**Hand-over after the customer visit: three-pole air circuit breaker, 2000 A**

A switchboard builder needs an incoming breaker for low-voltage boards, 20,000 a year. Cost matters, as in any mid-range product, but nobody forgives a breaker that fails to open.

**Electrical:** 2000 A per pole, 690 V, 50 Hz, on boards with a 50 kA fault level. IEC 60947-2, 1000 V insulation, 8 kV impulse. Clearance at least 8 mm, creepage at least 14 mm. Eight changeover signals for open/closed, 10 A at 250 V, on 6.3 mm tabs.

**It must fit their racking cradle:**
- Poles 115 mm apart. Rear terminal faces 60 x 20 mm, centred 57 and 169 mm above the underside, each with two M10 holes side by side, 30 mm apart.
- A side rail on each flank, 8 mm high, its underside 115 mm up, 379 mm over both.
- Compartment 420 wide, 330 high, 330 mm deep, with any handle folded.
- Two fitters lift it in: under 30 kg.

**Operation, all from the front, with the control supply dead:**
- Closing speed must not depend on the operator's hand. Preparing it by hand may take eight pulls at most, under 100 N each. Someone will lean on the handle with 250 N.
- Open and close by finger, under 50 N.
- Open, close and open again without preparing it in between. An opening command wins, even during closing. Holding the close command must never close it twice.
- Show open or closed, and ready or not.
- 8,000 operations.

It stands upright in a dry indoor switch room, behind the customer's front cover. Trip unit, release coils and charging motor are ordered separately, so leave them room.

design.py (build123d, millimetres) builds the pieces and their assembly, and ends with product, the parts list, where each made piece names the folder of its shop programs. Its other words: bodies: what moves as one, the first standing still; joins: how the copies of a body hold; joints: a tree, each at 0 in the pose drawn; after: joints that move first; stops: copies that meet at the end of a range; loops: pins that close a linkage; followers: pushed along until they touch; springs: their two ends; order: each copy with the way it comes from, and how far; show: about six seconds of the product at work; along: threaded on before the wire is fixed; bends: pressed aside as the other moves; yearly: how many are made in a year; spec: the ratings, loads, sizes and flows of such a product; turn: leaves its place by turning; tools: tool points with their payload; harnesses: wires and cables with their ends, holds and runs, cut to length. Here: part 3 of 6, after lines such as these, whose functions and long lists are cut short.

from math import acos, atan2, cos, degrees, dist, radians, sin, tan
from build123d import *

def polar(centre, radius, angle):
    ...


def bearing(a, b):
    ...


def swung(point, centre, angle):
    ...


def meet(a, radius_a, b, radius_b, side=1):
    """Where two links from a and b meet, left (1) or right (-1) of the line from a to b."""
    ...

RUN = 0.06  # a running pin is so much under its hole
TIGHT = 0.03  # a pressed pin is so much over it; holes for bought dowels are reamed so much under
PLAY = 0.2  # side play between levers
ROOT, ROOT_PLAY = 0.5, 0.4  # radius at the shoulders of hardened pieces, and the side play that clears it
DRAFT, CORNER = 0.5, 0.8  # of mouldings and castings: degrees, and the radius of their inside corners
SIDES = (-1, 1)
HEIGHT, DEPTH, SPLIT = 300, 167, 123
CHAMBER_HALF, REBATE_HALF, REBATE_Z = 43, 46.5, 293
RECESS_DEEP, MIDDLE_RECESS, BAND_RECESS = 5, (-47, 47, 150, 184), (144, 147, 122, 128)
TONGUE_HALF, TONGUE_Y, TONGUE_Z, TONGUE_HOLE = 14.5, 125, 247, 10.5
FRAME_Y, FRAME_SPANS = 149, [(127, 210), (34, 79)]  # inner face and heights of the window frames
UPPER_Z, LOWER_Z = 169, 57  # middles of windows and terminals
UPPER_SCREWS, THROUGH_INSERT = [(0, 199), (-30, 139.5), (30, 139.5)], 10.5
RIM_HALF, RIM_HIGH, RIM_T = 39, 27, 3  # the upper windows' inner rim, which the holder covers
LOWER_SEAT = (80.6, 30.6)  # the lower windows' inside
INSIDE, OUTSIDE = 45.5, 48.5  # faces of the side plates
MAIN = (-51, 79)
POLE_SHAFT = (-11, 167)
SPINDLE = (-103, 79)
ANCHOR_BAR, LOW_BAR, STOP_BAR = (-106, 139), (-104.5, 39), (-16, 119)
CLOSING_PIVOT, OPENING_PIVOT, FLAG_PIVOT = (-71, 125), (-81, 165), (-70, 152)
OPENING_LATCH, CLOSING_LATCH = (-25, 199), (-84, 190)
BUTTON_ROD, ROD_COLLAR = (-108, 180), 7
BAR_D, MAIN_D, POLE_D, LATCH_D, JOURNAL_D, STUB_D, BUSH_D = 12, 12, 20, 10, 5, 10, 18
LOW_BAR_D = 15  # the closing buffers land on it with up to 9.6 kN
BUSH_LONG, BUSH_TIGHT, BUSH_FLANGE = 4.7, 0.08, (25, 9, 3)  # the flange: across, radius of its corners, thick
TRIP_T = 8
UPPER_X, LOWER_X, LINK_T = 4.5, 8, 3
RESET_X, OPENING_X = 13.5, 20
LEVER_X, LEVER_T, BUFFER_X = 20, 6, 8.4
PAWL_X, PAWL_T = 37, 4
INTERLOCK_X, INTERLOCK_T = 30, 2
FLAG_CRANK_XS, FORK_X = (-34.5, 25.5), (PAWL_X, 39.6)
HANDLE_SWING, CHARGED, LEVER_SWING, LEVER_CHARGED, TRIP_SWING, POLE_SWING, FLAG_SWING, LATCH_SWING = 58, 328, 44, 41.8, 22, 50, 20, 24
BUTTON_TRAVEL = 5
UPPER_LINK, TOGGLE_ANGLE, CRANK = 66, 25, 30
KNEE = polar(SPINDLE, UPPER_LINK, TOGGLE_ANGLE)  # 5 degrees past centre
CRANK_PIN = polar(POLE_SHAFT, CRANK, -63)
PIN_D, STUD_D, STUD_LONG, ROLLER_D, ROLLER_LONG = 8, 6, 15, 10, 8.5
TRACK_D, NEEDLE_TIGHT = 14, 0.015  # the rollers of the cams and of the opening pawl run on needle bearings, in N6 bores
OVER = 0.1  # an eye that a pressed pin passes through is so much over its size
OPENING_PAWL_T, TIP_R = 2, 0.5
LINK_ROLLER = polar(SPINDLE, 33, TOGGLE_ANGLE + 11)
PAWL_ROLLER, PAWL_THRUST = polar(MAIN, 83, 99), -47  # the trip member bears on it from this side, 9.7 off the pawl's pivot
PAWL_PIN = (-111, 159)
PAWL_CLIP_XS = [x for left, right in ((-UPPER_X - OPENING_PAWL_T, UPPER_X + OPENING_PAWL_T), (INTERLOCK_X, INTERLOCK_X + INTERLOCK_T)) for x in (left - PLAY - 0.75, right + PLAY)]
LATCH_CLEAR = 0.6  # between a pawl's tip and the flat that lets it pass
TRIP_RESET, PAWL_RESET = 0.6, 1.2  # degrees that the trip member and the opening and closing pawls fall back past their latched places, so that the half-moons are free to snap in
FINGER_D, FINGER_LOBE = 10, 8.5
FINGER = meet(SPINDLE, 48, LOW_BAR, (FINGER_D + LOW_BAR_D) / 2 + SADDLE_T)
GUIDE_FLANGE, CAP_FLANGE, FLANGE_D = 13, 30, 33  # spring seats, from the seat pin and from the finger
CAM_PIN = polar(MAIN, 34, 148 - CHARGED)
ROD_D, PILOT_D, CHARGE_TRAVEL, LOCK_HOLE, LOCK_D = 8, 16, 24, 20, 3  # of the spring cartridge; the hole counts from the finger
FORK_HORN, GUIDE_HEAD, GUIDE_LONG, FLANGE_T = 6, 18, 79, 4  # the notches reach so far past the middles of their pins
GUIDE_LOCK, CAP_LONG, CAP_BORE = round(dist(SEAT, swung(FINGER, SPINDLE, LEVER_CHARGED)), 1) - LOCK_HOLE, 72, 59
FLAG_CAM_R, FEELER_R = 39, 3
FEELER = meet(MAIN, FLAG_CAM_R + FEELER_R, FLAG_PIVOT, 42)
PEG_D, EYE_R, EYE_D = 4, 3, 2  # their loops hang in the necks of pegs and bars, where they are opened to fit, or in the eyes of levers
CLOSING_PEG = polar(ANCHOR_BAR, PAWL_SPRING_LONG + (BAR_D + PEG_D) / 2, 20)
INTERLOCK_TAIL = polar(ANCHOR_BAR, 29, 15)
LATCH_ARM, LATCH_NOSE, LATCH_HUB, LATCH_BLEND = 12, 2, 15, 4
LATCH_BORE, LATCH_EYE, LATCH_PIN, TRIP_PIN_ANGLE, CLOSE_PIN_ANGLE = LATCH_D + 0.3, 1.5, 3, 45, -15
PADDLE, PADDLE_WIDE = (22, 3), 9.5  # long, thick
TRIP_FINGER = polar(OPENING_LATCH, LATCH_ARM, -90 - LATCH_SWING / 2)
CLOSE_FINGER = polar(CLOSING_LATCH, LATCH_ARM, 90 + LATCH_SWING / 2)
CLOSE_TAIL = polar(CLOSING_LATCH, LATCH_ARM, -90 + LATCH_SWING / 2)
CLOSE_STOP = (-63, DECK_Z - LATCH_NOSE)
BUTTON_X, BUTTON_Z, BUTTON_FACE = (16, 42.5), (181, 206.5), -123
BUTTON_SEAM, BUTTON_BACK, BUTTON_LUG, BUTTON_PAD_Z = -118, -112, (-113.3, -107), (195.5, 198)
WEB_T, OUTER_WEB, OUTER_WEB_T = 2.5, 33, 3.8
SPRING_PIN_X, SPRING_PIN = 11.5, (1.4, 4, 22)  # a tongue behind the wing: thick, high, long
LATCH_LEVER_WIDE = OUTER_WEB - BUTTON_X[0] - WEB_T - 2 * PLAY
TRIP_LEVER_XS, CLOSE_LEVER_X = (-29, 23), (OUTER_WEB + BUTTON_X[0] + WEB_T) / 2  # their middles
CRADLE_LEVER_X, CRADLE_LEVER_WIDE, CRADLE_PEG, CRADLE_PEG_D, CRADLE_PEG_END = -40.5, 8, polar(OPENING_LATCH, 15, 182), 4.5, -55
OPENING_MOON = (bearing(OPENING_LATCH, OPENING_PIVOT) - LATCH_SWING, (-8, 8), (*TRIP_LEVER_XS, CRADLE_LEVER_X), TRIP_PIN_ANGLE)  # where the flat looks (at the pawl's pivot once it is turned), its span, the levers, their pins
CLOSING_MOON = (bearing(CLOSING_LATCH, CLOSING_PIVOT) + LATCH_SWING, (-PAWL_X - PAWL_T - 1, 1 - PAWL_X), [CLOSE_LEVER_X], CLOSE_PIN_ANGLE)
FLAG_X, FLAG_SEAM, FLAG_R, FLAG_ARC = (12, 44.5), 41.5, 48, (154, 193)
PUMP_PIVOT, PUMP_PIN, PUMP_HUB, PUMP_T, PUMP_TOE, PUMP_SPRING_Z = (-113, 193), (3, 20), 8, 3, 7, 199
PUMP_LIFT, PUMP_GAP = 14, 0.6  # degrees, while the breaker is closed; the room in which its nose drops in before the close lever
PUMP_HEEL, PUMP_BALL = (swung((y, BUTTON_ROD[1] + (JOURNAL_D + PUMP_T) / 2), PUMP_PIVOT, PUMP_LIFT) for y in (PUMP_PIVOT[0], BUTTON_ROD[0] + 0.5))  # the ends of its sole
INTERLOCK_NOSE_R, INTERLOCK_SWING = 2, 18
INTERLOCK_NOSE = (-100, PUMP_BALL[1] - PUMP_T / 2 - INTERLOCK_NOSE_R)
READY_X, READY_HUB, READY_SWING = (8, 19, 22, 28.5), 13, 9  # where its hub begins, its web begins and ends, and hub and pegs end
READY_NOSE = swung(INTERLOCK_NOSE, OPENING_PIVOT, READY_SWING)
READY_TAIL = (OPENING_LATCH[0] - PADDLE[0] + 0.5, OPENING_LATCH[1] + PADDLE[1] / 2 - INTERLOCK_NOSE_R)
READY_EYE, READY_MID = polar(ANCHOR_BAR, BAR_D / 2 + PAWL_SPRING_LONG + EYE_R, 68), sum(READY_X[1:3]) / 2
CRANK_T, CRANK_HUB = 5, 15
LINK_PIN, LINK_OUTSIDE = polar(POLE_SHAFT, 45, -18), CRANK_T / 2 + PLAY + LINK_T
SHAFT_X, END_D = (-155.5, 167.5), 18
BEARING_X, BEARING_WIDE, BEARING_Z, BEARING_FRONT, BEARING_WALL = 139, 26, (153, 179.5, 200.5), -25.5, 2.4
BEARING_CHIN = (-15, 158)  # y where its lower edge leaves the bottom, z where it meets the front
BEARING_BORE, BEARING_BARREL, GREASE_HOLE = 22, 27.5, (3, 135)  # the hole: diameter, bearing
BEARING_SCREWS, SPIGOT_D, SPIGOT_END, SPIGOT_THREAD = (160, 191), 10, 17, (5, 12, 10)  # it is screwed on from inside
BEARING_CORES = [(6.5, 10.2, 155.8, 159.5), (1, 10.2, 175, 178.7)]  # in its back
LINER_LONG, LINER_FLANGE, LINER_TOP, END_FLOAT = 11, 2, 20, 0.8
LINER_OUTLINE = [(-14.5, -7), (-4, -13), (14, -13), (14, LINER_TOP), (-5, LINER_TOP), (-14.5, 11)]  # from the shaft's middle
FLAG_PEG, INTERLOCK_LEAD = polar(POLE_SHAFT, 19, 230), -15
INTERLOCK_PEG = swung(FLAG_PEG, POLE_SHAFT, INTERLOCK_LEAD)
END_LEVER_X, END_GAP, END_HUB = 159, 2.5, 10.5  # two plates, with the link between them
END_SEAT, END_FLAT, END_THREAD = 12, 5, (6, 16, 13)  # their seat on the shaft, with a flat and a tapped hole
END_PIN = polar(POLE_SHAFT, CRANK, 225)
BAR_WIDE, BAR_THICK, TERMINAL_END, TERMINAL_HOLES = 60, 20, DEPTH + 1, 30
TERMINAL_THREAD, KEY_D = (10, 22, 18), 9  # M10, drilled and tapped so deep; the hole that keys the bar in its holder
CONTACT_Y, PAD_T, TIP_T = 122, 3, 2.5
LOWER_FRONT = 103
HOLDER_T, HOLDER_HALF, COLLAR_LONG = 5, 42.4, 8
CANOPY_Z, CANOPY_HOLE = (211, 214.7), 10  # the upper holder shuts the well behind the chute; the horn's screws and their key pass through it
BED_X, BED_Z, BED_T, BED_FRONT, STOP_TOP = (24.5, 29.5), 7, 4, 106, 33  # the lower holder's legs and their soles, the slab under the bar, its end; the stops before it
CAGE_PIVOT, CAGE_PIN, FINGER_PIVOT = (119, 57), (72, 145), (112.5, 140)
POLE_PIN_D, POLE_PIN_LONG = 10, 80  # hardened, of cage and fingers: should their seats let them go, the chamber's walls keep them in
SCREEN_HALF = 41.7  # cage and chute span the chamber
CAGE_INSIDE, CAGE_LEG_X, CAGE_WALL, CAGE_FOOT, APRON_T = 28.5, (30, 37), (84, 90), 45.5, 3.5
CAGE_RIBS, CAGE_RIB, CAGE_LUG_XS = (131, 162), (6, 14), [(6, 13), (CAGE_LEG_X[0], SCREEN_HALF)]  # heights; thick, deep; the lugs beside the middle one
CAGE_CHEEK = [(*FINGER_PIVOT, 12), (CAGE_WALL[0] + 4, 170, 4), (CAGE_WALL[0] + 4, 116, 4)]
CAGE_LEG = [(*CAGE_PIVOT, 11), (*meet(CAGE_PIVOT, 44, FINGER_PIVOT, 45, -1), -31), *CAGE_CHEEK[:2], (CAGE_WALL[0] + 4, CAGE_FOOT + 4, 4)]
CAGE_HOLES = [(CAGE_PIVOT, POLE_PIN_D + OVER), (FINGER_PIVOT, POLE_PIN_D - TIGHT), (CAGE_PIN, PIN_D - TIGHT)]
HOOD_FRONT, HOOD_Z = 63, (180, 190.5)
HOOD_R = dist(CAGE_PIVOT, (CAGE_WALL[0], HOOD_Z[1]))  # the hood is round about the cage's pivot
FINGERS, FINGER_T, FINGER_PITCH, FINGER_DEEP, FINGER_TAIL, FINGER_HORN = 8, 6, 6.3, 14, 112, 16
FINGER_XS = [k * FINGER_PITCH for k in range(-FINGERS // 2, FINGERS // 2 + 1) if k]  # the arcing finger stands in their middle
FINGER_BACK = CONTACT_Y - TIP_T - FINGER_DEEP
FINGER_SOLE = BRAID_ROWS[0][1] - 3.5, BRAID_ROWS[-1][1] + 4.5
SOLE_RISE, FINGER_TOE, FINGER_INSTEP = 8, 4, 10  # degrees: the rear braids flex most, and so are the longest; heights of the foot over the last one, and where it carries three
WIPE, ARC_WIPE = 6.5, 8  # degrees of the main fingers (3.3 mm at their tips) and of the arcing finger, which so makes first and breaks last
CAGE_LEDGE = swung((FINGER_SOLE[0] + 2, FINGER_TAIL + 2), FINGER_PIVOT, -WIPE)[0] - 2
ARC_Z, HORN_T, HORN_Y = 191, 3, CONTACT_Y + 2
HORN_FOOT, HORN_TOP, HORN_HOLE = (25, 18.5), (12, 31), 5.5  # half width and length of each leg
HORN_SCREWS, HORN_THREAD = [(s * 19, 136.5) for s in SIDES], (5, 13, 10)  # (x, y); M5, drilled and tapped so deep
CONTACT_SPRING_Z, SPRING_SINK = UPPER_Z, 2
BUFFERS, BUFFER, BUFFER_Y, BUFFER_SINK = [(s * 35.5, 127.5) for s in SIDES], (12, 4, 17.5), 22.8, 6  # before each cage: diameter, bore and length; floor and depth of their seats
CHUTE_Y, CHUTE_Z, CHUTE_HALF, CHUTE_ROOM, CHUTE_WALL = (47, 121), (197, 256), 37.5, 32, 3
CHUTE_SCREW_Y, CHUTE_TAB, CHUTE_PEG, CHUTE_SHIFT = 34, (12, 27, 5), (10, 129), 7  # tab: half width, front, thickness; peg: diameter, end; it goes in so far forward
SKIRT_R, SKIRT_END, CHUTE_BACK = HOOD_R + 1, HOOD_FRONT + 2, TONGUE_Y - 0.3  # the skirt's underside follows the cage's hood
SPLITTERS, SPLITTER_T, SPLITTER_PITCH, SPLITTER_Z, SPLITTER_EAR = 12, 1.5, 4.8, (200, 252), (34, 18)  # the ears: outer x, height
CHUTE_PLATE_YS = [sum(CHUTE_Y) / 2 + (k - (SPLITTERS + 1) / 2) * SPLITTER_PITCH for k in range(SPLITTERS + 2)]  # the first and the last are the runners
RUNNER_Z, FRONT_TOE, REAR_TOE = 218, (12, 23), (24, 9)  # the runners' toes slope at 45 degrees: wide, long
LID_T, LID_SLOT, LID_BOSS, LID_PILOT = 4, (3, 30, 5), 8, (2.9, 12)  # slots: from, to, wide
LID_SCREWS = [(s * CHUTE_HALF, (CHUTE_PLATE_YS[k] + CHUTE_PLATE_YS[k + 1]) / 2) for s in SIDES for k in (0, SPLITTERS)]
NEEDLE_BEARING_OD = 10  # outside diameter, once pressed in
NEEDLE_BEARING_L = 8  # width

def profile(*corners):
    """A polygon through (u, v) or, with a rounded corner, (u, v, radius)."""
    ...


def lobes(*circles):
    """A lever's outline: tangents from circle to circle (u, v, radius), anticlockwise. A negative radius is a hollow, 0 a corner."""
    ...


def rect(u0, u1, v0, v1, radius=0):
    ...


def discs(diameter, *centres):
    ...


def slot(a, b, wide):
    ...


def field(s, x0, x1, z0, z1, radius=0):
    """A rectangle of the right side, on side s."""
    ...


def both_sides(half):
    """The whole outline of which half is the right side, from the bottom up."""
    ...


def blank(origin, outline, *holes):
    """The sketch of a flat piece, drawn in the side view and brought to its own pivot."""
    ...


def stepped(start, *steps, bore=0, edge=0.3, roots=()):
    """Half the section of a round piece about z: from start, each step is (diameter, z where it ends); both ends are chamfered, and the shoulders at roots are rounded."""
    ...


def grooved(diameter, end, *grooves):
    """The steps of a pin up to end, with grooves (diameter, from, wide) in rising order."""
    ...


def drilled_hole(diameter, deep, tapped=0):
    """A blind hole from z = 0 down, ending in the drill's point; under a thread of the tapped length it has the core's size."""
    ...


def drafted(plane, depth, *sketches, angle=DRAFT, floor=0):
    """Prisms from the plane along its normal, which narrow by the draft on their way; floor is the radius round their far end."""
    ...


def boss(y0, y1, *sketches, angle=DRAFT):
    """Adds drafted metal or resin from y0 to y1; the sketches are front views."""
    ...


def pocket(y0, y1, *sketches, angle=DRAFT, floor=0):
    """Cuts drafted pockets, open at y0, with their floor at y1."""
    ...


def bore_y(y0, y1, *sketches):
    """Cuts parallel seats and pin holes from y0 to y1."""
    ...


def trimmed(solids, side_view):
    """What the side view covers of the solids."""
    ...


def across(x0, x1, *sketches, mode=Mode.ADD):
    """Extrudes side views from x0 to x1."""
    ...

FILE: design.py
def make_roller():
    with BuildPart() as roller:
        revolve(stepped(0, (ROLLER_D, ROLLER_LONG), bore=STUD_D + OVER), Axis.Z)
    return roller.part


def make_track_roller():
    with BuildPart() as roller:
        revolve(stepped(0, (TRACK_D, NEEDLE_BEARING_L), bore=NEEDLE_BEARING_OD - NEEDLE_TIGHT), Axis.Z)
    return roller.part


def make_roller_stud():
    with BuildPart() as stud:
        revolve(stepped(-STUD_LONG, (STUD_D, 0), (11, 1.2)), Axis.Z)
    return stud.part


def make_spring_guide():
    """Its notch rocks on the seat pin; the cap slides on its rod. Charged, the cross holes of both are in line: pinned there,
    the cartridge stays short when the mechanism is discharged, and is taken out downward"""
    with BuildPart() as guide:
        revolve(stepped(-FORK_HORN, (GUIDE_HEAD, GUIDE_FLANGE - FLANGE_T), (FLANGE_D, GUIDE_FLANGE), (PILOT_D, GUIDE_FLANGE + 5), (ROD_D - RUN, GUIDE_LONG), edge=1), Axis.Z)
        across(-GUIDE_HEAD, GUIDE_HEAD, slot((0, 0), (0, -GUIDE_HEAD), PIN_D + OVER), mode=Mode.SUBTRACT)
        bore_y(-ROD_D, ROD_D, discs(LOCK_D, (0, GUIDE_LOCK)))
    return guide.part


def make_spring_cap():
    """Its notch takes the drive lever's finger, at z = 0"""
    with BuildPart() as cap:
        revolve(stepped(-CAP_LONG, (PILOT_D, -CAP_FLANGE), (FLANGE_D, FLANGE_T - CAP_FLANGE), (PILOT_D, FORK_HORN), edge=0.5), Axis.Z)
        with Locations(Plane((0, 0, -CAP_LONG), z_dir=(0, 0, -1))):
            add(drilled_hole(ROD_D, CAP_BORE), mode=Mode.SUBTRACT)
        across(-PILOT_D, PILOT_D, slot((0, 0), (0, PILOT_D), FINGER_D + OVER), mode=Mode.SUBTRACT)
        bore_y(-PILOT_D, PILOT_D, discs(LOCK_D, (0, -LOCK_HOLE)))
    return cap.part


# ================================================================ Latches and buttons
def pawl_tip(pivot, latch, side, back=0):
    """A rounded corner of the pawl's end: the one that leans on the half-moon, or the one so many degrees behind it."""
    return *swung(meet(pivot, dist(pivot, latch) - LATCH_CLEAR - TIP_R, latch, LATCH_D / 2 + TIP_R, side), pivot, side * back), TIP_R


def make_closing_pawl():
    """Unloaded, it rests on the anchor bar with its tip clear of the half-moon; the cam's pin lands on its nose and takes up that gap"""
    def fallen_back(*circles):
        return [(*swung(circle[:2], CLOSING_PIVOT, PAWL_RESET), circle[2]) for circle in circles]
    nose = polar(swung(CAM_PIN, MAIN, CHARGED), STUD_D / 2 + 2.05, 209)
    arm = fallen_back((-83, 158.5, -6), pawl_tip(CLOSING_PIVOT, CLOSING_LATCH, 1), pawl_tip(CLOSING_PIVOT, CLOSING_LATCH, 1, 6), (-91, 174, 8))
    foot = fallen_back((-83, 108, 13), (*nose, 2), (-78, 105, -8))
    outline = lobes((*CLOSING_PIVOT, 7), (*CLOSING_PEG, 4.3), *arm, (ANCHOR_BAR[0] + BAR_D / 2 + 8, ANCHOR_BAR[1], 8), *foot)
    with BuildPart() as pawl:
        extrude(blank(CLOSING_PIVOT, outline, discs(STUD_D, CLOSING_PIVOT), discs(PEG_D, CLOSING_PEG)), PAWL_T)
    return pawl.part


def half_moon(facing, gap, lever_xs, pin_angle):
    """A latch shaft, cut to its axis over the gap."""
    shoulder = INSIDE - ROOT_PLAY
    with BuildPart() as shaft:
        revolve(stepped(-OUTSIDE - 1, (JOURNAL_D - RUN, -shoulder), (LATCH_D, shoulder), (JOURNAL_D - RUN, OUTSIDE + 1), roots=(-shoulder, shoulder)), Axis.Z)
        extrude(Rot(0, 0, facing) * (Plane.XZ * rect(0, LATCH_D, *gap, ROOT)), LATCH_D, both=True, mode=Mode.SUBTRACT)
        extrude(Rot(0, 0, pin_angle) * (Plane.YZ * discs(LATCH_PIN, *[(0, x) for x in lever_xs])), LATCH_D, both=True, mode=Mode.SUBTRACT)
    return shaft.part


def make_opening_latch():
    return half_moon(*OPENING_MOON)


def make_closing_latch():
    return half_moon(*CLOSING_MOON)


def latch_hub(half, drilled, pin_angle):
    """Cuts the bore of a lever that is twice half wide, and the hole for its pin."""
    add(drafted(Plane.XY.offset(-half), 2 * half, discs(LATCH_BORE, (0, 0))), mode=Mode.SUBTRACT)
    if drilled:
        extrude(Rot(0, 0, pin_angle) * (Plane.YZ * discs(LATCH_PIN, (0, 0))), LATCH_D, both=True, mode=Mode.SUBTRACT)


def latch_lever(latch, fingers, drilled, pin_angle, arm):
    """The latch spring hooks into an eye in the last of its fingers."""
    half, hub, outline = LATCH_LEVER_WIDE / 2, LATCH_HUB / 2, []
    for finger in fingers:
        before, after = (meet(latch, hub + LATCH_BLEND, finger, LATCH_NOSE + LATCH_BLEND, s) for s in SIDES)
        outline += [(*latch, hub), (*before, -LATCH_BLEND), (*finger, LATCH_NOSE), (*after, -LATCH_BLEND)]
    with BuildPart() as lever:
        add(drafted(Plane.XY.offset(half), -2 * half, blank(latch, lobes(*outline))))
        add(drafted(Plane.XY.offset(half), -PADDLE_WIDE, arm))
        latch_hub(half, drilled, pin_angle)
        if drilled:
            extrude(Rot(0, 0, bearing(latch, fingers[-1])) * (Plane.XZ * discs(LATCH_EYE, (LATCH_ARM, 0))), 2 * LATCH_NOSE, both=True, mode=Mode.SUBTRACT)
    return lever.part


def paddle(root, tip, thick):
    hub = LATCH_HUB - PLAY
    with BuildSketch() as sketch:
        add([discs(hub, (0, 0)), slot(root, tip, thick)])
        fillet([v for v in sketch.vertices() if abs(dist((v.X, v.Y), (0, 0)) - hub / 2) < 0.01 and abs(v.Y) > 0.01], thick / 2)
    return sketch.sketch


def make_trip_lever(drilled=True):
    """OFF pushes its finger; a release coil would push the paddle through the top plate."""
    long, thick = PADDLE
    return latch_lever(OPENING_LATCH, [TRIP_FINGER], drilled, TRIP_PIN_ANGLE, paddle((0, thick), (-long, thick), thick))


def make_close_lever(drilled=True):
    """Its long finger rests under the top plate, and so sets the bite of the closing latch"""
    return latch_lever(CLOSING_LATCH, [CLOSE_FINGER, CLOSE_TAIL], drilled, CLOSE_PIN_ANGLE, paddle((0, 0), [a - b for a, b in zip(CLOSE_STOP, CLOSING_LATCH)], 2 * LATCH_NOSE))


def make_cradle_lever(drilled=True):
    """Its peg stands out through the left side plate; the cradle's racking cam presses it down, so that the breaker can't be racked while closed."""
    half = CRADLE_LEVER_WIDE / 2
    top, under = Plane.XY.offset(half), Plane.XY.offset(-half)
    with BuildSketch() as outline:
        add([discs(LATCH_HUB, OPENING_LATCH), slot(OPENING_LATCH, CRADLE_PEG, WEB_T + 1), discs(CRADLE_PEG_D + 2, CRADLE_PEG)])
        fillet([v for v in outline.vertices() if abs(dist((v.X, v.Y), OPENING_LATCH) - LATCH_HUB / 2) < 0.01 and v.X < OPENING_LATCH[0]], 2)
        fillet([v for v in outline.vertices() if dist((v.X, v.Y), CRADLE_PEG) < CRADLE_PEG_D and v.X > CRADLE_PEG[0]], 2)
    with BuildPart() as lever:
        add(drafted(top, -2 * half, blank(OPENING_LATCH, outline.sketch)))
        add(drafted(under, CRADLE_PEG_END - CRADLE_LEVER_X + half, blank(OPENING_LATCH, discs(CRADLE_PEG_D, CRADLE_PEG)), floor=CORNER))
        fillet([edge for face in lever.faces().filter_by(Axis.Z) for wire in face.inner_wires() for edge in wire.edges()], CORNER)
        add(drafted(top, 1 - 2 * half, blank(OPENING_LATCH, discs(CRADLE_PEG_D - 2, CRADLE_PEG)), floor=CORNER), mode=Mode.SUBTRACT)
        latch_hub(half, drilled, TRIP_PIN_ANGLE)
    return lever.part


def make_button_rod():
    with BuildPart() as rod:
        revolve(stepped(-OUTSIDE - 1, (PEG_D - RUN, -INSIDE), (JOURNAL_D, PLAY - BUTTON_X[0]), (ROD_COLLAR, BUTTON_X[0] - PLAY), (JOURNAL_D, INSIDE), (PEG_D - RUN, OUTSIDE + 1)), Axis.Z)
    return rod.part


def button_slots():
    """The ends of the first are the button's stops; the notch passes over the interlock's nose when the button is fitted."""
    slots = [slot((y - BUTTON_TRAVEL - spare, z), (y + spare, z), d + PLAY) for (y, z), d, spare in ((BUTTON_ROD, JOURNAL_D, -PLAY / 2), (CLOSING_LATCH, LATCH_D, PLAY))]
    return [*slots, slot(INTERLOCK_NOSE, polar(INTERLOCK_NOSE, 8, -90), 2 * INTERLOCK_NOSE_R + 3)]


def button_hollow():
    (x0, x1), (z0, z1) = BUTTON_X, BUTTON_Z
    return drafted(Plane.XZ.offset(-BUTTON_BACK), BUTTON_BACK - BUTTON_FACE - WEB_T, rect(x0 + WEB_T, x1 - WEB_T, z0 - 10, z1 - WEB_T, 1), floor=CORNER)


def button(push_bar=None):
    """A cap, open below, on two slotted webs that slide on the button rod and the closing latch."""
    (x0, x1), (z0, z1), seam = BUTTON_X, BUTTON_Z, BUTTON_SEAM
    heel, low, deck_end = CLOSING_LATCH[0] + 8, BUTTON_ROD[1] - 5, CLOSING_LATCH[0] - 12
    under, over = [(seam, low), (BUTTON_ROD[0] + 3.5, low, 1), (BUTTON_ROD[0] + 8, z0 + 0.5), (heel, z0 + 1)], [(heel, z1 - 7, 3), (deck_end, z1 - 1.5), (seam, z1 - 1.2)]
    nose = [(BUTTON_FACE + 2, z1 - 2), (BUTTON_FACE + 2, z0 + 0.1), (seam, z0 - 1)]
    bar = [(push_bar, z0 + 1.5), (push_bar, z0 + 7.5), (heel, z0 + 8)] if push_bar else []
    wing_tip = [(10, z1 - 1), (PLAY, z1 - 11)] if push_bar else [(PLAY, z1 - 1)]
    with BuildPart() as cap:
        for end in (BUTTON_FACE, BUTTON_BACK):
            boss(seam, end, rect(x0, x1, z0, z1))
        fillet(cap.edges().group_by(Axis.Y)[0].sort_by(Axis.Z)[-1], 4.5)
        add(button_hollow(), mode=Mode.SUBTRACT)
        if push_bar:
            boss(BUTTON_FACE + 2, deck_end, rect(x0 + 1, OUTER_WEB + 1, z1 - 4, z1 - 0.9))
        for x, thick, start, outline in ((x0, WEB_T, seam, under + over), (OUTER_WEB, OUTER_WEB_T, BUTTON_FACE, under + bar + over + nose)):
            add(trimmed(drafted(Plane.XZ.offset(-start), -100, rect(x, x + thick, low, z1)), profile(*outline)))
        boss(seam, seam - WEB_T, profile((PLAY, z0), (x0 + 1, z0), (x0 + 1, z1 - 1), *wing_tip))  # wing that meets the other button
        boss(seam, BUTTON_BACK, rect(wing_tip[0][0], x0 + 1, z1 - 3, z1 - 1))  # and its rib
        boss(seam, seam + SPRING_PIN[2], Pos(SPRING_PIN_X, CLOSING_LATCH[1]) * rect(*[s * size / 2 for size in SPRING_PIN[:2] for s in SIDES], 0.4))  # guide of the return spring
        boss(seam, BUTTON_BACK, rect(x1 - 2, INSIDE - PLAY, *BUTTON_PAD_Z))  # pad that runs on the side plate, below its window
        boss(seam, BUTTON_BACK, rect(x1 - 2, INSIDE - 0.8, z1 - 3.5, z1))  # root of the lug
        boss(*BUTTON_LUG, rect(x1 - 1, OUTSIDE - 1, z1 - 3, z1 - 0.5))  # lug in the side plate's window
        across(x0 - 1, x1, *button_slots(), mode=Mode.SUBTRACT)
    return cap.part


def make_on_button(drilled=True):
    """It carries the anti-pump link between its webs, and a pip for the link's spring."""
    floor = BUTTON_FACE + WEB_T
    with BuildPart() as cap:
        add(button())
        boss(floor, floor + 3, discs(3, (CLOSE_LEVER_X, PUMP_SPRING_Z)), angle=3)
        if drilled:
            across(*BUTTON_X, discs(PUMP_PIN[0], PUMP_PIVOT), mode=Mode.SUBTRACT)
    return cap.part


def make_off_button():
    return mirror(button(TRIP_FINGER[0] - LATCH_NOSE + 0.1), Plane.YZ)


def make_anti_pump_link():
    """ON turns the closing latch through its nose. Once the interlock has lifted it, the latch snaps back under the nose, which
    can't drop in again until ON is let go: one closure for each command. Dropped, its sole rests on the button rod"""
    half = LATCH_LEVER_WIDE / 2
    with BuildSketch() as outline:
        add([discs(PUMP_HUB, PUMP_PIVOT), slot(PUMP_PIVOT, (PUMP_PIVOT[0], PUMP_SPRING_Z + 1.5), PUMP_T), slot(PUMP_PIVOT, PUMP_HEEL, PUMP_T),
             slot(PUMP_HEEL, PUMP_BALL, PUMP_T), slot(PUMP_BALL, polar(PUMP_BALL, PUMP_TOE, 0), PUMP_T)])
        with Locations(Location(PUMP_PIVOT, bearing(PUMP_PIVOT, CLOSE_FINGER) + PUMP_LIFT)):
            add(rect(0, dist(PUMP_PIVOT, CLOSE_FINGER) - LATCH_NOSE - PUMP_GAP, -PUMP_T / 2, PUMP_T / 2, 0.4))  # its end is square to the thrust
        fillet([v for v in outline.vertices() if abs(dist((v.X, v.Y), PUMP_PIVOT) - PUMP_HUB / 2) < 0.01], CORNER)
    with BuildPart() as link:
        add(drafted(Plane.XY.offset(half), -2 * half, blank(PUMP_PIVOT, outline.sketch)))
        add(drafted(Plane.XY.offset(-half), 2 * half, discs(PUMP_PIN[0] + 0.4, (0, 0))), mode=Mode.SUBTRACT)
    return link.part


def make_interlock_lever():
    """Its nose holds the anti-pump link off the close lever until the pole shaft, in the open position, lifts its tail"""
    y, z = OPENING_PIVOT
    sole = INTERLOCK_PEG[1] + PEG_D / 2
    outline = lobes((INTERLOCK_PEG[0] + 1.5, sole + 3, 3), (y, z, 8.5), (y - 4, z + 19, -10), (*INTERLOCK_NOSE, INTERLOCK_NOSE_R), (y - 9, z + 9, 7),
                    (y - 1, z - 1, 7.5), (y - 5, z - 13.5, -4), (*INTERLOCK_TAIL, EYE_R), (y + 10, sole - 4, -4))
    with BuildPart() as lever:
        extrude(blank(OPENING_PIVOT, outline, discs(PIN_D + OVER, OPENING_PIVOT), discs(EYE_D, INTERLOCK_TAIL)), INTERLOCK_T)
    return lever.part


def ready_outline():
    y, z = OPENING_PIVOT
    return lobes((y, z, READY_HUB / 2 + 1), (y + 14, z + 2, 6), (*READY_TAIL, INTERLOCK_NOSE_R), (y + 8, z + 14, -6), (y - 7, z + 12, -4), (*READY_NOSE, INTERLOCK_NOSE_R), (y - 15, z + 3.5, -2.5), (*READY_EYE, EYE_R))


def make_ready_lever():
    """While the opening latch is turned, by OFF, the cradle or a coil, a trip lever's paddle presses its tail, and its nose lifts the anti-pump link: ON then does nothing"""
    hub, seam, web, end = READY_X
    plane = Plane.XY.offset(seam)
    with BuildPart() as lever:
        add(drafted(plane, web - seam, blank(OPENING_PIVOT, ready_outline(), discs(EYE_D, READY_EYE))))
        add(drafted(plane, end - seam, discs(READY_HUB, (0, 0)), blank(OPENING_PIVOT, discs(2 * INTERLOCK_NOSE_R - OVER, READY_NOSE, READY_TAIL))))
        add(drafted(plane, hub - seam, discs(READY_HUB, (0, 0))))
        add(drafted(Plane.XY.offset(hub), end - hub, discs(PIN_D + 0.5, (0, 0))), mode=Mode.SUBTRACT)
    return lever.part


def flag(lever, layer):
    """A curved face on an arm, drawn for the right side; the lever that moves it lies in the layer."""
    top, bottom = FLAG_ARC
    with BuildSketch() as face:
        with BuildLine():
            arc = CenterArc(FLAG_PIVOT, FLAG_R - 1.2, top, bottom - top)
        SlotArc(arc, 2.4)
    seam = Plane.YZ.offset(FLAG_SEAM)
    with BuildPart() as part:
        for sketch, ends in ((face.sketch, FLAG_X), (discs(13.5, FLAG_PIVOT), (PAWL_X, FLAG_X[1]))):
            for x in ends:
                add(drafted(seam, x - FLAG_SEAM, sketch))
        across(FLAG_SEAM, FLAG_X[1], lobes((*FLAG_PIVOT, 3.5), (*polar(FLAG_PIVOT, FLAG_R - 3.5, top + 5), 3)))
        across(*layer, lever)
        add(drafted(Plane.YZ.offset(FLAG_X[1]), PAWL_X + PAWL_T - FLAG_X[1], discs(9.6, FLAG_PIVOT)), mode=Mode.SUBTRACT)
        across(PAWL_X, FLAG_SEAM, discs(STUD_D + 0.15, FLAG_PIVOT), mode=Mode.SUBTRACT)
    return part.part


def flag_fork():
    way, reach = bearing(FLAG_PIVOT, FLAG_PEG), dist(FLAG_PIVOT, FLAG_PEG) + 3
    half = PEG_D / 2 + 0.1
    fork = profile((0, -3), (reach - 14, -half - 2.5), (reach, -half - 2), (reach, -half), (reach - 11, -half, 1.5), (reach - 11, half, 1.5), (reach, half), (reach, half + 2), (reach - 14, half + 2.5), (0, 3))
    return Pos(*FLAG_PIVOT) * Rot(0, 0, way) * fork

def make_contact_flag():
    return mirror(flag(flag_fork(), FORK_X), Plane.YZ)


def make_charge_flag():
    return flag(lobes((*FLAG_PIVOT, 3.5), (-89, 137, 6), (-89, 121, 6), (*FEELER, FEELER_R), (-78, 128, -11)), (FLAG_SEAM, FLAG_X[1]))


# ================================================================ Toggle
def make_trip_member():
    """A U that rocks on the main shaft: the toggle stands on its front arm, the opening pawl's roller holds its rear one."""
    corner = polar(PAWL_ROLLER, TRACK_D / 2 + 3, PAWL_THRUST)
    crown = dist(MAIN, corner) + 3
    toe = swung(LOW_BAR, MAIN, -TRIP_SWING)
    outline = lobes((SPINDLE[0] - 4, SPINDLE[1] + 1, 10), (toe[0], toe[1] + LOW_BAR_D / 2 + 3, 3), (*swung(swung(FINGER, SPINDLE, LEVER_SWING), MAIN, -TRIP_SWING - 8), -9),
                    (*MAIN, 11.5), (-32, 100, 6), (*swung(polar(STOP_BAR, BAR_D, 170), MAIN, TRIP_RESET), BAR_D / 2),
                    (-22.5, 140, -12), (*polar(MAIN, crown - 2, 77), 2), (*MAIN, crown), (*corner, 3), (-62, 146, 3), (*polar(KNEE, 2, TOGGLE_ANGLE + 90), -PIN_D / 2 - 2), (-62, 98, -8))
    with BuildPart() as member:
        extrude(blank(MAIN, outline, discs(MAIN_D, MAIN), discs(PIN_D, SPINDLE)), TRIP_T)
    return member.part


def make_toggle_spindle():
    clip, end = UPPER_X + LINK_T + PLAY, LEVER_X - 2
    with BuildPart() as pin:
        revolve(stepped(-end, *grooved(PIN_D - RUN, -TRIP_T / 2, (6, -RESET_X - 1, 2), (6, -clip - 0.75, 0.75)), (PIN_D + TIGHT, TRIP_T / 2),
                        *grooved(PIN_D - RUN, end, (6, clip, 0.75), (6, RESET_X - 1, 2))), Axis.Z)
    return pin.part


def make_upper_link():
    """The hollow between roller and knee passes the drive pin, so that the breaker trips free."""
    def along(a, b):
        return swung((SPINDLE[0] + a, SPINDLE[1] + b), SPINDLE, TOGGLE_ANGLE)
    outline = lobes((*SPINDLE, 8), (*along(30, -6.1), 8), (*along(60, -6.1), 8), (*KNEE, 7.5), (*along(52.5, 1), -5.7), (*LINK_ROLLER, 6.5))
    with BuildPart() as link:
        extrude(blank(SPINDLE, outline, discs(PIN_D, SPINDLE, KNEE), discs(STUD_D - TIGHT, LINK_ROLLER)), LINK_T)
    return link.part


def make_lower_link():
    """Bowed over the stop bar"""
    def along(a, b):
        return swung((KNEE[0] + a, KNEE[1] + b), KNEE, bearing(KNEE, CRANK_PIN))
    with BuildPart() as link:
        extrude(blank(KNEE, lobes((*KNEE, 7.5), (*along(32, -23), -24), (*CRANK_PIN, 8), (*along(29, -20), 34)), discs(PIN_D, KNEE, CRANK_PIN)), LINK_T)
    return link.part


def clipped_pin(half, head, tail):
    """A headed pin through plates that end at half to each side, with a groove for its clip."""
    under = -half - ROOT_PLAY
    with BuildPart() as pin:
        revolve(stepped(under - head, (11, under), *grooved(PIN_D - RUN, half + tail, (6, half, 0.75)), edge=0.5, roots=[under]), Axis.Z)
    return pin.part


def make_knee_pin():
    return clipped_pin(LOWER_X + LINK_T, 1.8, 2.3)


def make_crank_pin():
    seat, end = LOWER_X + LINK_T, OPENING_X + 4
    grooves = [(6, -OPENING_X - 1, 2), (6, -seat - 0.75, 0.75), (6, seat, 0.75), (6, OPENING_X - 1, 2)]  # for the springs and the clips
    with BuildPart() as pin:
        revolve(stepped(-end, *grooved(PIN_D - RUN, end, *grooves)), Axis.Z)
    return pin.part


def make_opening_pawl():
    """Unloaded, it rests with its leg on the anchor bar."""
    leg = swung(polar(ANCHOR_BAR, BAR_D / 2 + 2.5, -12), OPENING_PIVOT, PAWL_RESET)
    outline = lobes((*PAWL_PIN, 4.5), (-99, 151.5, -3), (*leg, 2.5), (-84, 149.5, -5), (*PAWL_ROLLER, 6.5), pawl_tip(OPENING_PIVOT, OPENING_LATCH, -1, 8), pawl_tip(OPENING_PIVOT, OPENING_LATCH, -1),
                    (-62, 182, -8), (*OPENING_PIVOT, 8))
    with BuildPart() as pawl:
        extrude(blank(OPENING_PIVOT, outline, discs(PIN_D, OPENING_PIVOT), discs(STUD_D - TIGHT, PAWL_ROLLER), discs(PEG_D - TIGHT, PAWL_PIN)), OPENING_PAWL_T)
    return pawl.part


def make_pawl_spindle():
    with BuildPart() as spindle:
        revolve(stepped(-OUTSIDE, (JOURNAL_D - RUN, -INSIDE), *grooved(PIN_D - RUN, INSIDE, *[(6, x, 0.75) for x in PAWL_CLIP_XS]), (JOURNAL_D - RUN, OUTSIDE)), Axis.Z)
    return spindle.part


# ================================================================ Pole shaft
def end_flat():
    return rect(-END_D, END_D, END_FLAT, END_D)


def make_pole_shaft():
    """Bright bar with turned journals; a screw in its right end draws the end levers onto a seat with a flat."""
    shoulder, end = BEARING_X - BEARING_WIDE / 2 - LINER_FLANGE - END_FLOAT / 2, SHAFT_X[1] - PLAY
    with BuildPart() as shaft:
        revolve(stepped(SHAFT_X[0], (END_D - RUN, -shoulder), (POLE_D, shoulder), (END_D - RUN, END_LEVER_X), (END_SEAT - RUN, end), edge=0.8), Axis.Z)
        extrude(Plane.XY.offset(END_LEVER_X) * end_flat(), end - END_LEVER_X, mode=Mode.SUBTRACT)
        with Locations((0, 0, end)):
            add(drilled_hole(*END_THREAD), mode=Mode.SUBTRACT)
    return shaft.part


def make_pole_crank():
    """One eye for the toggle, one for the pole's links, and a heel that lands on the stop bar."""
    heel = swung(polar(STOP_BAR, BAR_D / 2 + 5, 10), POLE_SHAFT, POLE_SWING)
    outline = lobes((*POLE_SHAFT, CRANK_HUB), (*CRANK_PIN, 9), (17, 141.5, -5), (*heel, 5), (*LINK_PIN, 9))
    with BuildPart() as crank:
        extrude(blank(POLE_SHAFT, outline, discs(POLE_D + PLAY, POLE_SHAFT), discs(PIN_D, CRANK_PIN, LINK_PIN)), CRANK_T)
    return crank.part


def make_flag_crank():
    """The left one's peg works in the contact flag's fork, the right one's lifts the interlock lever"""
    with BuildPart() as crank:
        extrude(blank(POLE_SHAFT, lobes((*POLE_SHAFT, 14.5), (*FLAG_PEG, 5.5)), discs(POLE_D + PLAY, POLE_SHAFT), discs(PEG_D, FLAG_PEG)), LINK_T)
    return crank.part


def make_end_lever():
    seat = Pos(*POLE_SHAFT) * blank((0, 0), discs(END_SEAT, (0, 0)), Pos(0, RUN) * end_flat())
    with BuildPart() as lever:
        extrude(blank(POLE_SHAFT, lobes((*POLE_SHAFT, END_HUB), (*END_PIN, 6)), seat, discs(PEG_D, END_PIN)), LINK_T)
    return lever.part


def bearing_core():
    """The cast hole, with stock for the reamer."""
    return drafted(Plane.YZ.offset(BEARING_WIDE / 2 + 1), -BEARING_WIDE - 2, discs(BEARING_BORE - 0.6, POLE_SHAFT), angle=1.2)


def make_bearing_bracket(machined=True):
    """A barrel between two gusset cheeks; two spigots reach through the housing's wall and take the screws."""
    half, back, wall, (low, shoulder, top), (y, z) = BEARING_WIDE / 2, RECESS_DEEP, BEARING_WALL, BEARING_Z, POLE_SHAFT
    barrel = BEARING_BARREL / 2
    cheek = profile((back, low - 1), (BEARING_CHIN[0], low - 1), (BEARING_FRONT, BEARING_CHIN[1]), (BEARING_FRONT, shoulder, 3), (-1, top + 1), (back, top + 1))
    hollow = lobes((BEARING_FRONT - 1, BEARING_CHIN[1] + 1, 0), (*polar(POLE_SHAFT, barrel + 1, 207), 1), (y, z, -barrel), (back - wall - 2, z + barrel + 2.6, 2), (back - wall - 1.5, top - wall - 1.5, 1.5),
                   (BEARING_FRONT - 1, top - wall + 0.7, 0))
    with BuildPart() as bracket:
        add(trimmed(drafted(Plane.XZ.offset(-back), back - BEARING_FRONT, rect(-half, half, low, top, 2.5), angle=0.6), cheek))
        well, = trimmed(drafted(Plane.XZ.offset(2 - BEARING_FRONT), BEARING_FRONT - 2 - back, rect(wall - half, half - wall, low, top + wall), angle=1.2), hollow)
        add(well.fillet(CORNER, [edge for edge in well.edges() if abs(edge.center().X) > wall and edge.center().Y > BEARING_FRONT - 0.5]), mode=Mode.SUBTRACT)
        pocket(back, 0, *[field(s, *core, CORNER + 0.3) for s in SIDES for core in BEARING_CORES], angle=2, floor=CORNER)
        boss(back, SPIGOT_END - PLAY, discs(SPIGOT_D, *[(0, at) for at in BEARING_SCREWS]), angle=1)
        fillet([edge for edge in bracket.edges().filter_by_position(Axis.Y, back - 0.01, back + 0.01) if edge.is_closed], 0.3)
        add(bearing_core(), mode=Mode.SUBTRACT)
        for at, floor in zip(BEARING_SCREWS, (1.5, back)):
            pocket(SPIGOT_END - PLAY, floor, discs(3.8, (0, at)), angle=1.5, floor=ROOT)
        if machined:
            across(-half, half, discs(BEARING_BORE, POLE_SHAFT), mode=Mode.SUBTRACT)
            with Locations(*[Plane((0, SPIGOT_END - PLAY, at), z_dir=(0, 1, 0)) for at in BEARING_SCREWS]):
                add(drilled_hole(*SPIGOT_THREAD), mode=Mode.SUBTRACT)
            extrude(Plane((0, y, z), z_dir=(0, *polar((0, 0), 1, GREASE_HOLE[1]))) * discs(GREASE_HOLE[0], (0, 0)), barrel + 1, mode=Mode.SUBTRACT)
    return bracket.part


def make_right_bearing_liner():
    """An oil-soaked bush for each side of a bracket; the flange follows the cheek."""
    with BuildPart() as liner:
        extrude(profile(*[(*corner, 1) for corner in LINER_OUTLINE]), LINER_FLANGE)
        extrude(discs(BEARING_BORE + BUSH_TIGHT, (0, 0)), -LINER_LONG)
        Hole((END_D + OVER) / 2)
    return liner.part


def make_left_bearing_liner():
    return mirror(make_right_bearing_liner(), Plane.XZ)


# ================================================================ Poles
def terminal(front):
    """A silver-plated bar. Its milled end stands proud of the housing, and takes the cradle's cluster or the switchboard's connector on two M10 screws."""
    with BuildPart() as bar:
        extrude(Plane.XZ.offset(-front) * rect(-BAR_WIDE / 2, BAR_WIDE / 2, -BAR_THICK / 2, BAR_THICK / 2), front - TERMINAL_END)
        with Locations(*[Plane((s * TERMINAL_HOLES / 2, TERMINAL_END, 0), z_dir=(0, 1, 0)) for s in SIDES]):
            add(drilled_hole(*TERMINAL_THREAD), mode=Mode.SUBTRACT)
        with Locations((0, FRAME_Y)):
            Hole(KEY_D / 2)
    return bar.part


def make_upper_terminal():
    with BuildPart() as bar:
        add(terminal(CONTACT_Y + PAD_T))
        with Locations(*[(*at, BAR_THICK / 2) for at in HORN_SCREWS]):
            add(drilled_hole(*HORN_THREAD), mode=Mode.SUBTRACT)
    return bar.part


def make_lower_terminal():
    """The cage's pin is pressed through it, under the middle of the braids."""
    with BuildPart() as bar:
        add(terminal(LOWER_FRONT))
        across(-BAR_WIDE, BAR_WIDE, discs(POLE_PIN_D - TIGHT, (CAGE_PIVOT[0], 0)), mode=Mode.SUBTRACT)
    return bar.part


def holder(outline, window, shelf, front, screws=()):
    """A plate moulded round the terminal: it shuts the window from inside, and its collar fits into it. The shelf reaches forward."""
    with BuildPart() as plug:
        boss(FRAME_Y, FRAME_Y - HOLDER_T, outline)
        boss(FRAME_Y, FRAME_Y + COLLAR_LONG, rect(*[s * (size / 2 - PLAY) for size in window for s in SIDES], 1))
        boss(FRAME_Y, front, shelf)
        if screws:
            pocket(FRAME_Y - HOLDER_T, FRAME_Y, discs(5.5, *screws))
        bore_y(DEPTH, LOWER_FRONT, rect(-BAR_WIDE / 2, BAR_WIDE / 2, -BAR_THICK / 2, BAR_THICK / 2))
        with Locations((0, FRAME_Y)):
            Cylinder(KEY_D / 2, BAR_THICK)
    return plug.part


def make_upper_holder(drilled=True):
    under, top = (z - UPPER_Z for z in CANOPY_Z)
    outline, canopy = both_sides([(HOLDER_HALF, -37, 4), (HOLDER_HALF, top)]), rect(-HOLDER_HALF, HOLDER_HALF, under, top)
    with BuildPart() as plug:
        add(holder(outline, (2 * RIM_HALF, RIM_HIGH), canopy, TONGUE_Y, [(x, z - UPPER_Z) for x, z in UPPER_SCREWS]))
        if drilled:
            extrude(Plane.XY.offset(under) * discs(CANOPY_HOLE, *HORN_SCREWS), top - under, mode=Mode.SUBTRACT)
    return plug.part


def make_lower_holder():
    """A bed on two legs carries the bar. It slides along the front housing's rails to their stops, and the rear housing shuts it in."""
    (inner, outer), sole, under = BED_X, BED_Z - LOWER_Z, -BAR_THICK / 2 - BED_T
    bed = both_sides([(inner, under, 2), (inner, sole), (outer, sole), (outer, 0)])
    return holder(rect(-HOLDER_HALF, HOLDER_HALF, -21, 21, 3), LOWER_SEAT, bed, BED_FRONT)


def make_fixed_contact():
    with BuildPart() as pad:
        extrude(rect(-BAR_WIDE / 2, BAR_WIDE / 2, -6, 6, 1), PAD_T)
    return pad.part


def make_contact_tip():
    with BuildPart() as tip:
        extrude(Plane.YZ * profile((-4, 0), (4, 0), (4, TIP_T, 2), (-4, TIP_T, 2)), FINGER_T / 2, both=True)
    return tip.part


def make_arcing_tip():
    with BuildPart() as tip:
        extrude(Plane.YZ * profile((-5, 0), (5, 0), (5, TIP_T, 2), (-5, TIP_T, 2)), FINGER_T / 2, both=True)
    return tip.part


def make_arcing_contact():
    with BuildPart() as pad:
        extrude(rect(-6, 6, -6, 6, 1), HORN_Y - CONTACT_Y)
    return pad.part


def make_arc_horn():
    """Copper, 70 mm2 at its narrowest: it feeds the arcing contact, and leads the arc up to the chute. It is screwed on once the holder is in."""
    t, (wide, long), (narrow, high) = HORN_T, HORN_FOOT, HORN_TOP
    with BuildPart() as horn:
        across(-wide, wide, profile((long, 0), (0, 0, 2 * t), (0, high), (t, high), (t, t, t), (long, t)))
        extrude(Plane.XZ * both_sides([(wide, 0), (wide, 3 * t, t), (narrow, high, 4)]), -long, mode=Mode.INTERSECT)
        fillet(horn.edges().filter_by(Axis.Z).group_by(Axis.Y)[-1], t)
        extrude(discs(HORN_HOLE, *[(x, y - HORN_Y) for x, y in HORN_SCREWS]), t, mode=Mode.SUBTRACT)
    return horn.part


def sole_z(y):
    """The height of the fingers' soles at y."""
    return FINGER_TAIL + (y - FINGER_SOLE[0]) * tan(radians(SOLE_RISE))


def finger(tip_z, wipe):
    """It rocks through its wipe until the heel lands on the cage's ledge; above the tip it slopes away as a horn.
    The pivot lies so near the tip that the current loop's force on tail and braids presses the tip on: with 120 N at 121 kA peak, against 75 N of repulsion."""
    back, face, top, toe = FINGER_BACK, FINGER_BACK + FINGER_DEEP, tip_z + FINGER_HORN, FINGER_SOLE[1]
    y, z = FINGER_PIVOT
    heel = swung((CAGE_LEDGE + 2, swung((FINGER_SOLE[0] + 2, FINGER_TAIL + 2), FINGER_PIVOT, -wipe)[1]), FINGER_PIVOT, wipe)[0] - 2
    outline = profile((heel, sole_z(heel), 2), (toe, sole_z(toe), 1.5), (toe, sole_z(toe) + FINGER_TOE, 2), (face, sole_z(face) + FINGER_INSTEP, 4), (y + 13, z, 10), (face, z + 13, 4), (face, tip_z + 6, 3),
                      (face - 3, top, 2), (back + 4, top, 2), (back, tip_z + 5, 5), (back, z + 13, 4), (y - 13, z, 10), (back, z - 14, 4), (heel, FINGER_TAIL + 6, 3))
    with BuildPart() as part:
        extrude(blank(FINGER_PIVOT, outline, discs(POLE_PIN_D + OVER, FINGER_PIVOT)), FINGER_T / 2, both=True)
    return part.part


def make_contact_finger():
    return finger(UPPER_Z, WIPE)


def make_arcing_finger():
    return finger(ARC_Z, ARC_WIPE)


def make_contact_cage(drilled=True):
    """Carries the fingers, whose heels stop on its ledge when the contacts part. From the sill up to the chute's skirt its wall and hood
    screen the arc from the links, the bearing screws and the crank's slot; under a fault's side force the wall leans on the chamber."""
    (front, back), (rib_t, rib_deep), leg = CAGE_WALL, CAGE_RIB, CAGE_LEG_X[0] + 1
    seam, crown = Plane.XZ.offset(-front), discs(2 * HOOD_R, CAGE_PIVOT)
    lugs = [rect(-CRANK_T / 2, CRANK_T / 2, 0, HEIGHT), *[field(s, *xs, 0, HEIGHT) for s in SIDES for xs in CAGE_LUG_XS]]
    with BuildPart() as cage:
        boss(front, front + APRON_T, rect(-SCREEN_HALF, SCREEN_HALF, CAGE_FOOT, HOOD_Z[1]))
        add(trimmed(drafted(seam, front - HOOD_FRONT, rect(-SCREEN_HALF, SCREEN_HALF, HOOD_Z[0], HEIGHT)), crown))
        add(trimmed(drafted(seam, -50, *[field(s, *CAGE_LEG_X, 0, HEIGHT) for s in SIDES]), lobes(*CAGE_LEG)))
        add(trimmed(drafted(seam, -50, *[field(s, CAGE_INSIDE, leg + 1, 0, HEIGHT) for s in SIDES]), lobes(*CAGE_CHEEK)))
        boss(front, back, rect(-leg, leg, FINGER_TAIL + 2, CONTACT_SPRING_Z + 6))
        boss(front, CAGE_LEDGE, rect(-leg, leg, FINGER_TAIL + 0.5, FINGER_TAIL + 6.5))
        boss(front, front - rib_deep, *[rect(-leg, leg, z - rib_t / 2, z + rib_t / 2) for z in CAGE_RIBS])
        add(trimmed(drafted(seam, 30, *lugs), lobes((*CAGE_PIN, 10), *[(front, z + s * rib_t, 0) for s, z in zip(SIDES, CAGE_RIBS)])))
        if drilled:
            across(-CHAMBER_HALF, CHAMBER_HALF, *[discs(d, at) for at, d in CAGE_HOLES], mode=Mode.SUBTRACT)
        pocket(back, back - SPRING_SINK, rect(-CAGE_INSIDE, CAGE_INSIDE, CONTACT_SPRING_Z - 3.1, CONTACT_SPRING_Z + 3.1))
        boss(back - SPRING_SINK, back + 3, discs(3.6, *[(x, CONTACT_SPRING_Z) for x in (*FINGER_XS, 0)]), angle=3)  # spring pips
    return cage.part


def make_opening_buffer():
    """The cage lands on it 5 degrees of the pole shaft before the steel stop, with the contacts 26 apart; squeezed by 3.5, the six take about 6 J."""
    diameter, bore, long = BUFFER
    taper = long * tan(radians(DRAFT))
    with BuildPart() as buffer:
        revolve(Plane.XZ * profile((bore / 2, 0), (diameter / 2, 0), (diameter / 2 - taper, long, 3), (bore / 2 - taper, long)), Axis.Z)
    return buffer.part


def make_pole_link():
    with BuildPart() as link:
        extrude(blank(LINK_PIN, slot(LINK_PIN, CAGE_PIN, 16), discs(PIN_D, LINK_PIN), discs(PIN_D + OVER, CAGE_PIN)), LINK_T)
    return link.part


def make_link_pin():
    return clipped_pin(LINK_OUTSIDE, 2, 3)


# ================================================================ Arc chutes
def over_hood(y):
    """The height of the skirt's lip at y."""
    return CAGE_PIVOT[1] + ((SKIRT_R + CHUTE_WALL) ** 2 - (CAGE_PIVOT[0] - y) ** 2) ** 0.5


def chute_room():
    """The inside of the case, down to the skirt's lip, with a groove for each ear of the plates."""
    (y0, y1), (low, top), (ear, ear_high) = CHUTE_Y, CHUTE_Z, SPLITTER_EAR
    rim, wide = Plane.XY.offset(top), SPLITTER_T / 2 + 0.25
    section = profile(*[(y, over_hood(y)) for y in (y0, SKIRT_END)], (SKIRT_END + 5, low - 1), (y1, low - 1), (y1, HEIGHT), (y0, HEIGHT))
    return (trimmed(drafted(rim, UPPER_Z - top, rect(-CHUTE_ROOM, CHUTE_ROOM, y0 + CHUTE_WALL, y1 - CHUTE_WALL, 1)), section)
            + drafted(rim, -ear_high, *[rect(-ear - 0.4, ear + 0.4, y - wide, y + wide) for y in CHUTE_PLATE_YS]))


def chute_arch():
    """The gap in the rear wall through which the arc passes from the horn to the runner; above it the runner's toe has a blind groove."""
    return drafted(Plane.XY.offset(CHUTE_Z[0] - 1), RUNNER_Z + SPLITTER_EAR[1] + 2 - CHUTE_Z[0], rect(-REAR_TOE[0] / 2 - 4, REAR_TOE[0] / 2 + 4, CHUTE_Y[1] - 2 * CHUTE_WALL, CHUTE_Y[1] + 1.4))


def make_chute_case():
    """It hangs by a peg in the rear housing's tongue and by a screwed tab in front, and comes out through the well.
    A flange shuts the well beside it, its back reaches down to the holder's canopy and its skirt to the cage's hood: the gas must go between the plates."""
    (y0, y1), (half, front, thick), (peg, end) = CHUTE_Y, CHUTE_TAB, CHUTE_PEG
    seam = Plane.XY.offset(TONGUE_Z)
    with BuildPart() as case:
        for z in CHUTE_Z:
            add(drafted(seam, z - TONGUE_Z, rect(-CHUTE_HALF, CHUTE_HALF, y0, y1, 3), discs(LID_BOSS, *LID_SCREWS)))
        add(drafted(seam, CHUTE_WALL, rect(-SCREEN_HALF, SCREEN_HALF, y0, CHUTE_BACK)))
        add(drafted(seam, CANOPY_Z[1] - 1.2 - TONGUE_Z, rect(-SCREEN_HALF, SCREEN_HALF, y1 - CHUTE_WALL, CHUTE_BACK)))
        add(trimmed(drafted(seam, UPPER_Z - TONGUE_Z, rect(-SCREEN_HALF, SCREEN_HALF, y0, SKIRT_END)), blank((0, 0), rect(0, CAGE_WALL[0], UPPER_Z, HEIGHT), discs(2 * SKIRT_R, CAGE_PIVOT))))
        add(drafted(seam, thick, rect(-half, half, front, y0 + 2.5, 2)))
        with Locations(Plane((0, y1 - 1, TONGUE_Z), z_dir=(0, 1, 0))):
            add(dowel(peg, end - y1 + 1))
        add(chute_room(), mode=Mode.SUBTRACT)
        add(chute_arch(), mode=Mode.SUBTRACT)
        add(drafted(seam.offset(thick), -thick, discs(6.6, (0, CHUTE_SCREW_Y))), mode=Mode.SUBTRACT)
        add(drafted(Plane.XY.offset(CHUTE_Z[1]), -LID_PILOT[1], discs(LID_PILOT[0], *LID_SCREWS)), mode=Mode.SUBTRACT)
    return case.part


def make_chute_lid():
    """Holds the plates down by their ears. Its slots stand over every second plate, so that the gas turns twice before it leaves upward."""
    start, end, wide = LID_SLOT
    with BuildPart() as lid:
        add(drafted(Plane.XY, LID_T, rect(-CHUTE_HALF - LID_BOSS / 2, CHUTE_HALF + LID_BOSS / 2, *CHUTE_Y, 3)))
        add(drafted(Plane.XY.offset(LID_T), -LID_T, discs(3.9, *LID_SCREWS), *[field(s, start, end, y - wide / 2, y + wide / 2, 1.5) for s in SIDES for y in CHUTE_PLATE_YS[1::2]], angle=2), mode=Mode.SUBTRACT)
    return lid.part


def chute_plate(bottom, *middle):
    """The outline of a plate that hangs by two ears; middle are the corners of its lower edge, from left to right."""
    (ear, ear_high), top, edge = SPLITTER_EAR, CHUTE_Z[1], CHUTE_ROOM - 1
    right = [(edge, bottom, 1), (edge, top - ear_high, 0.4), (ear, top - ear_high, 0.8), (ear, top, 0.8), (edge - 1, top, 0.8), (edge - 5, SPLITTER_Z[1], 2)]
    return profile(*middle, *right, *[(-x, *rest) for x, *rest in right[::-1]])
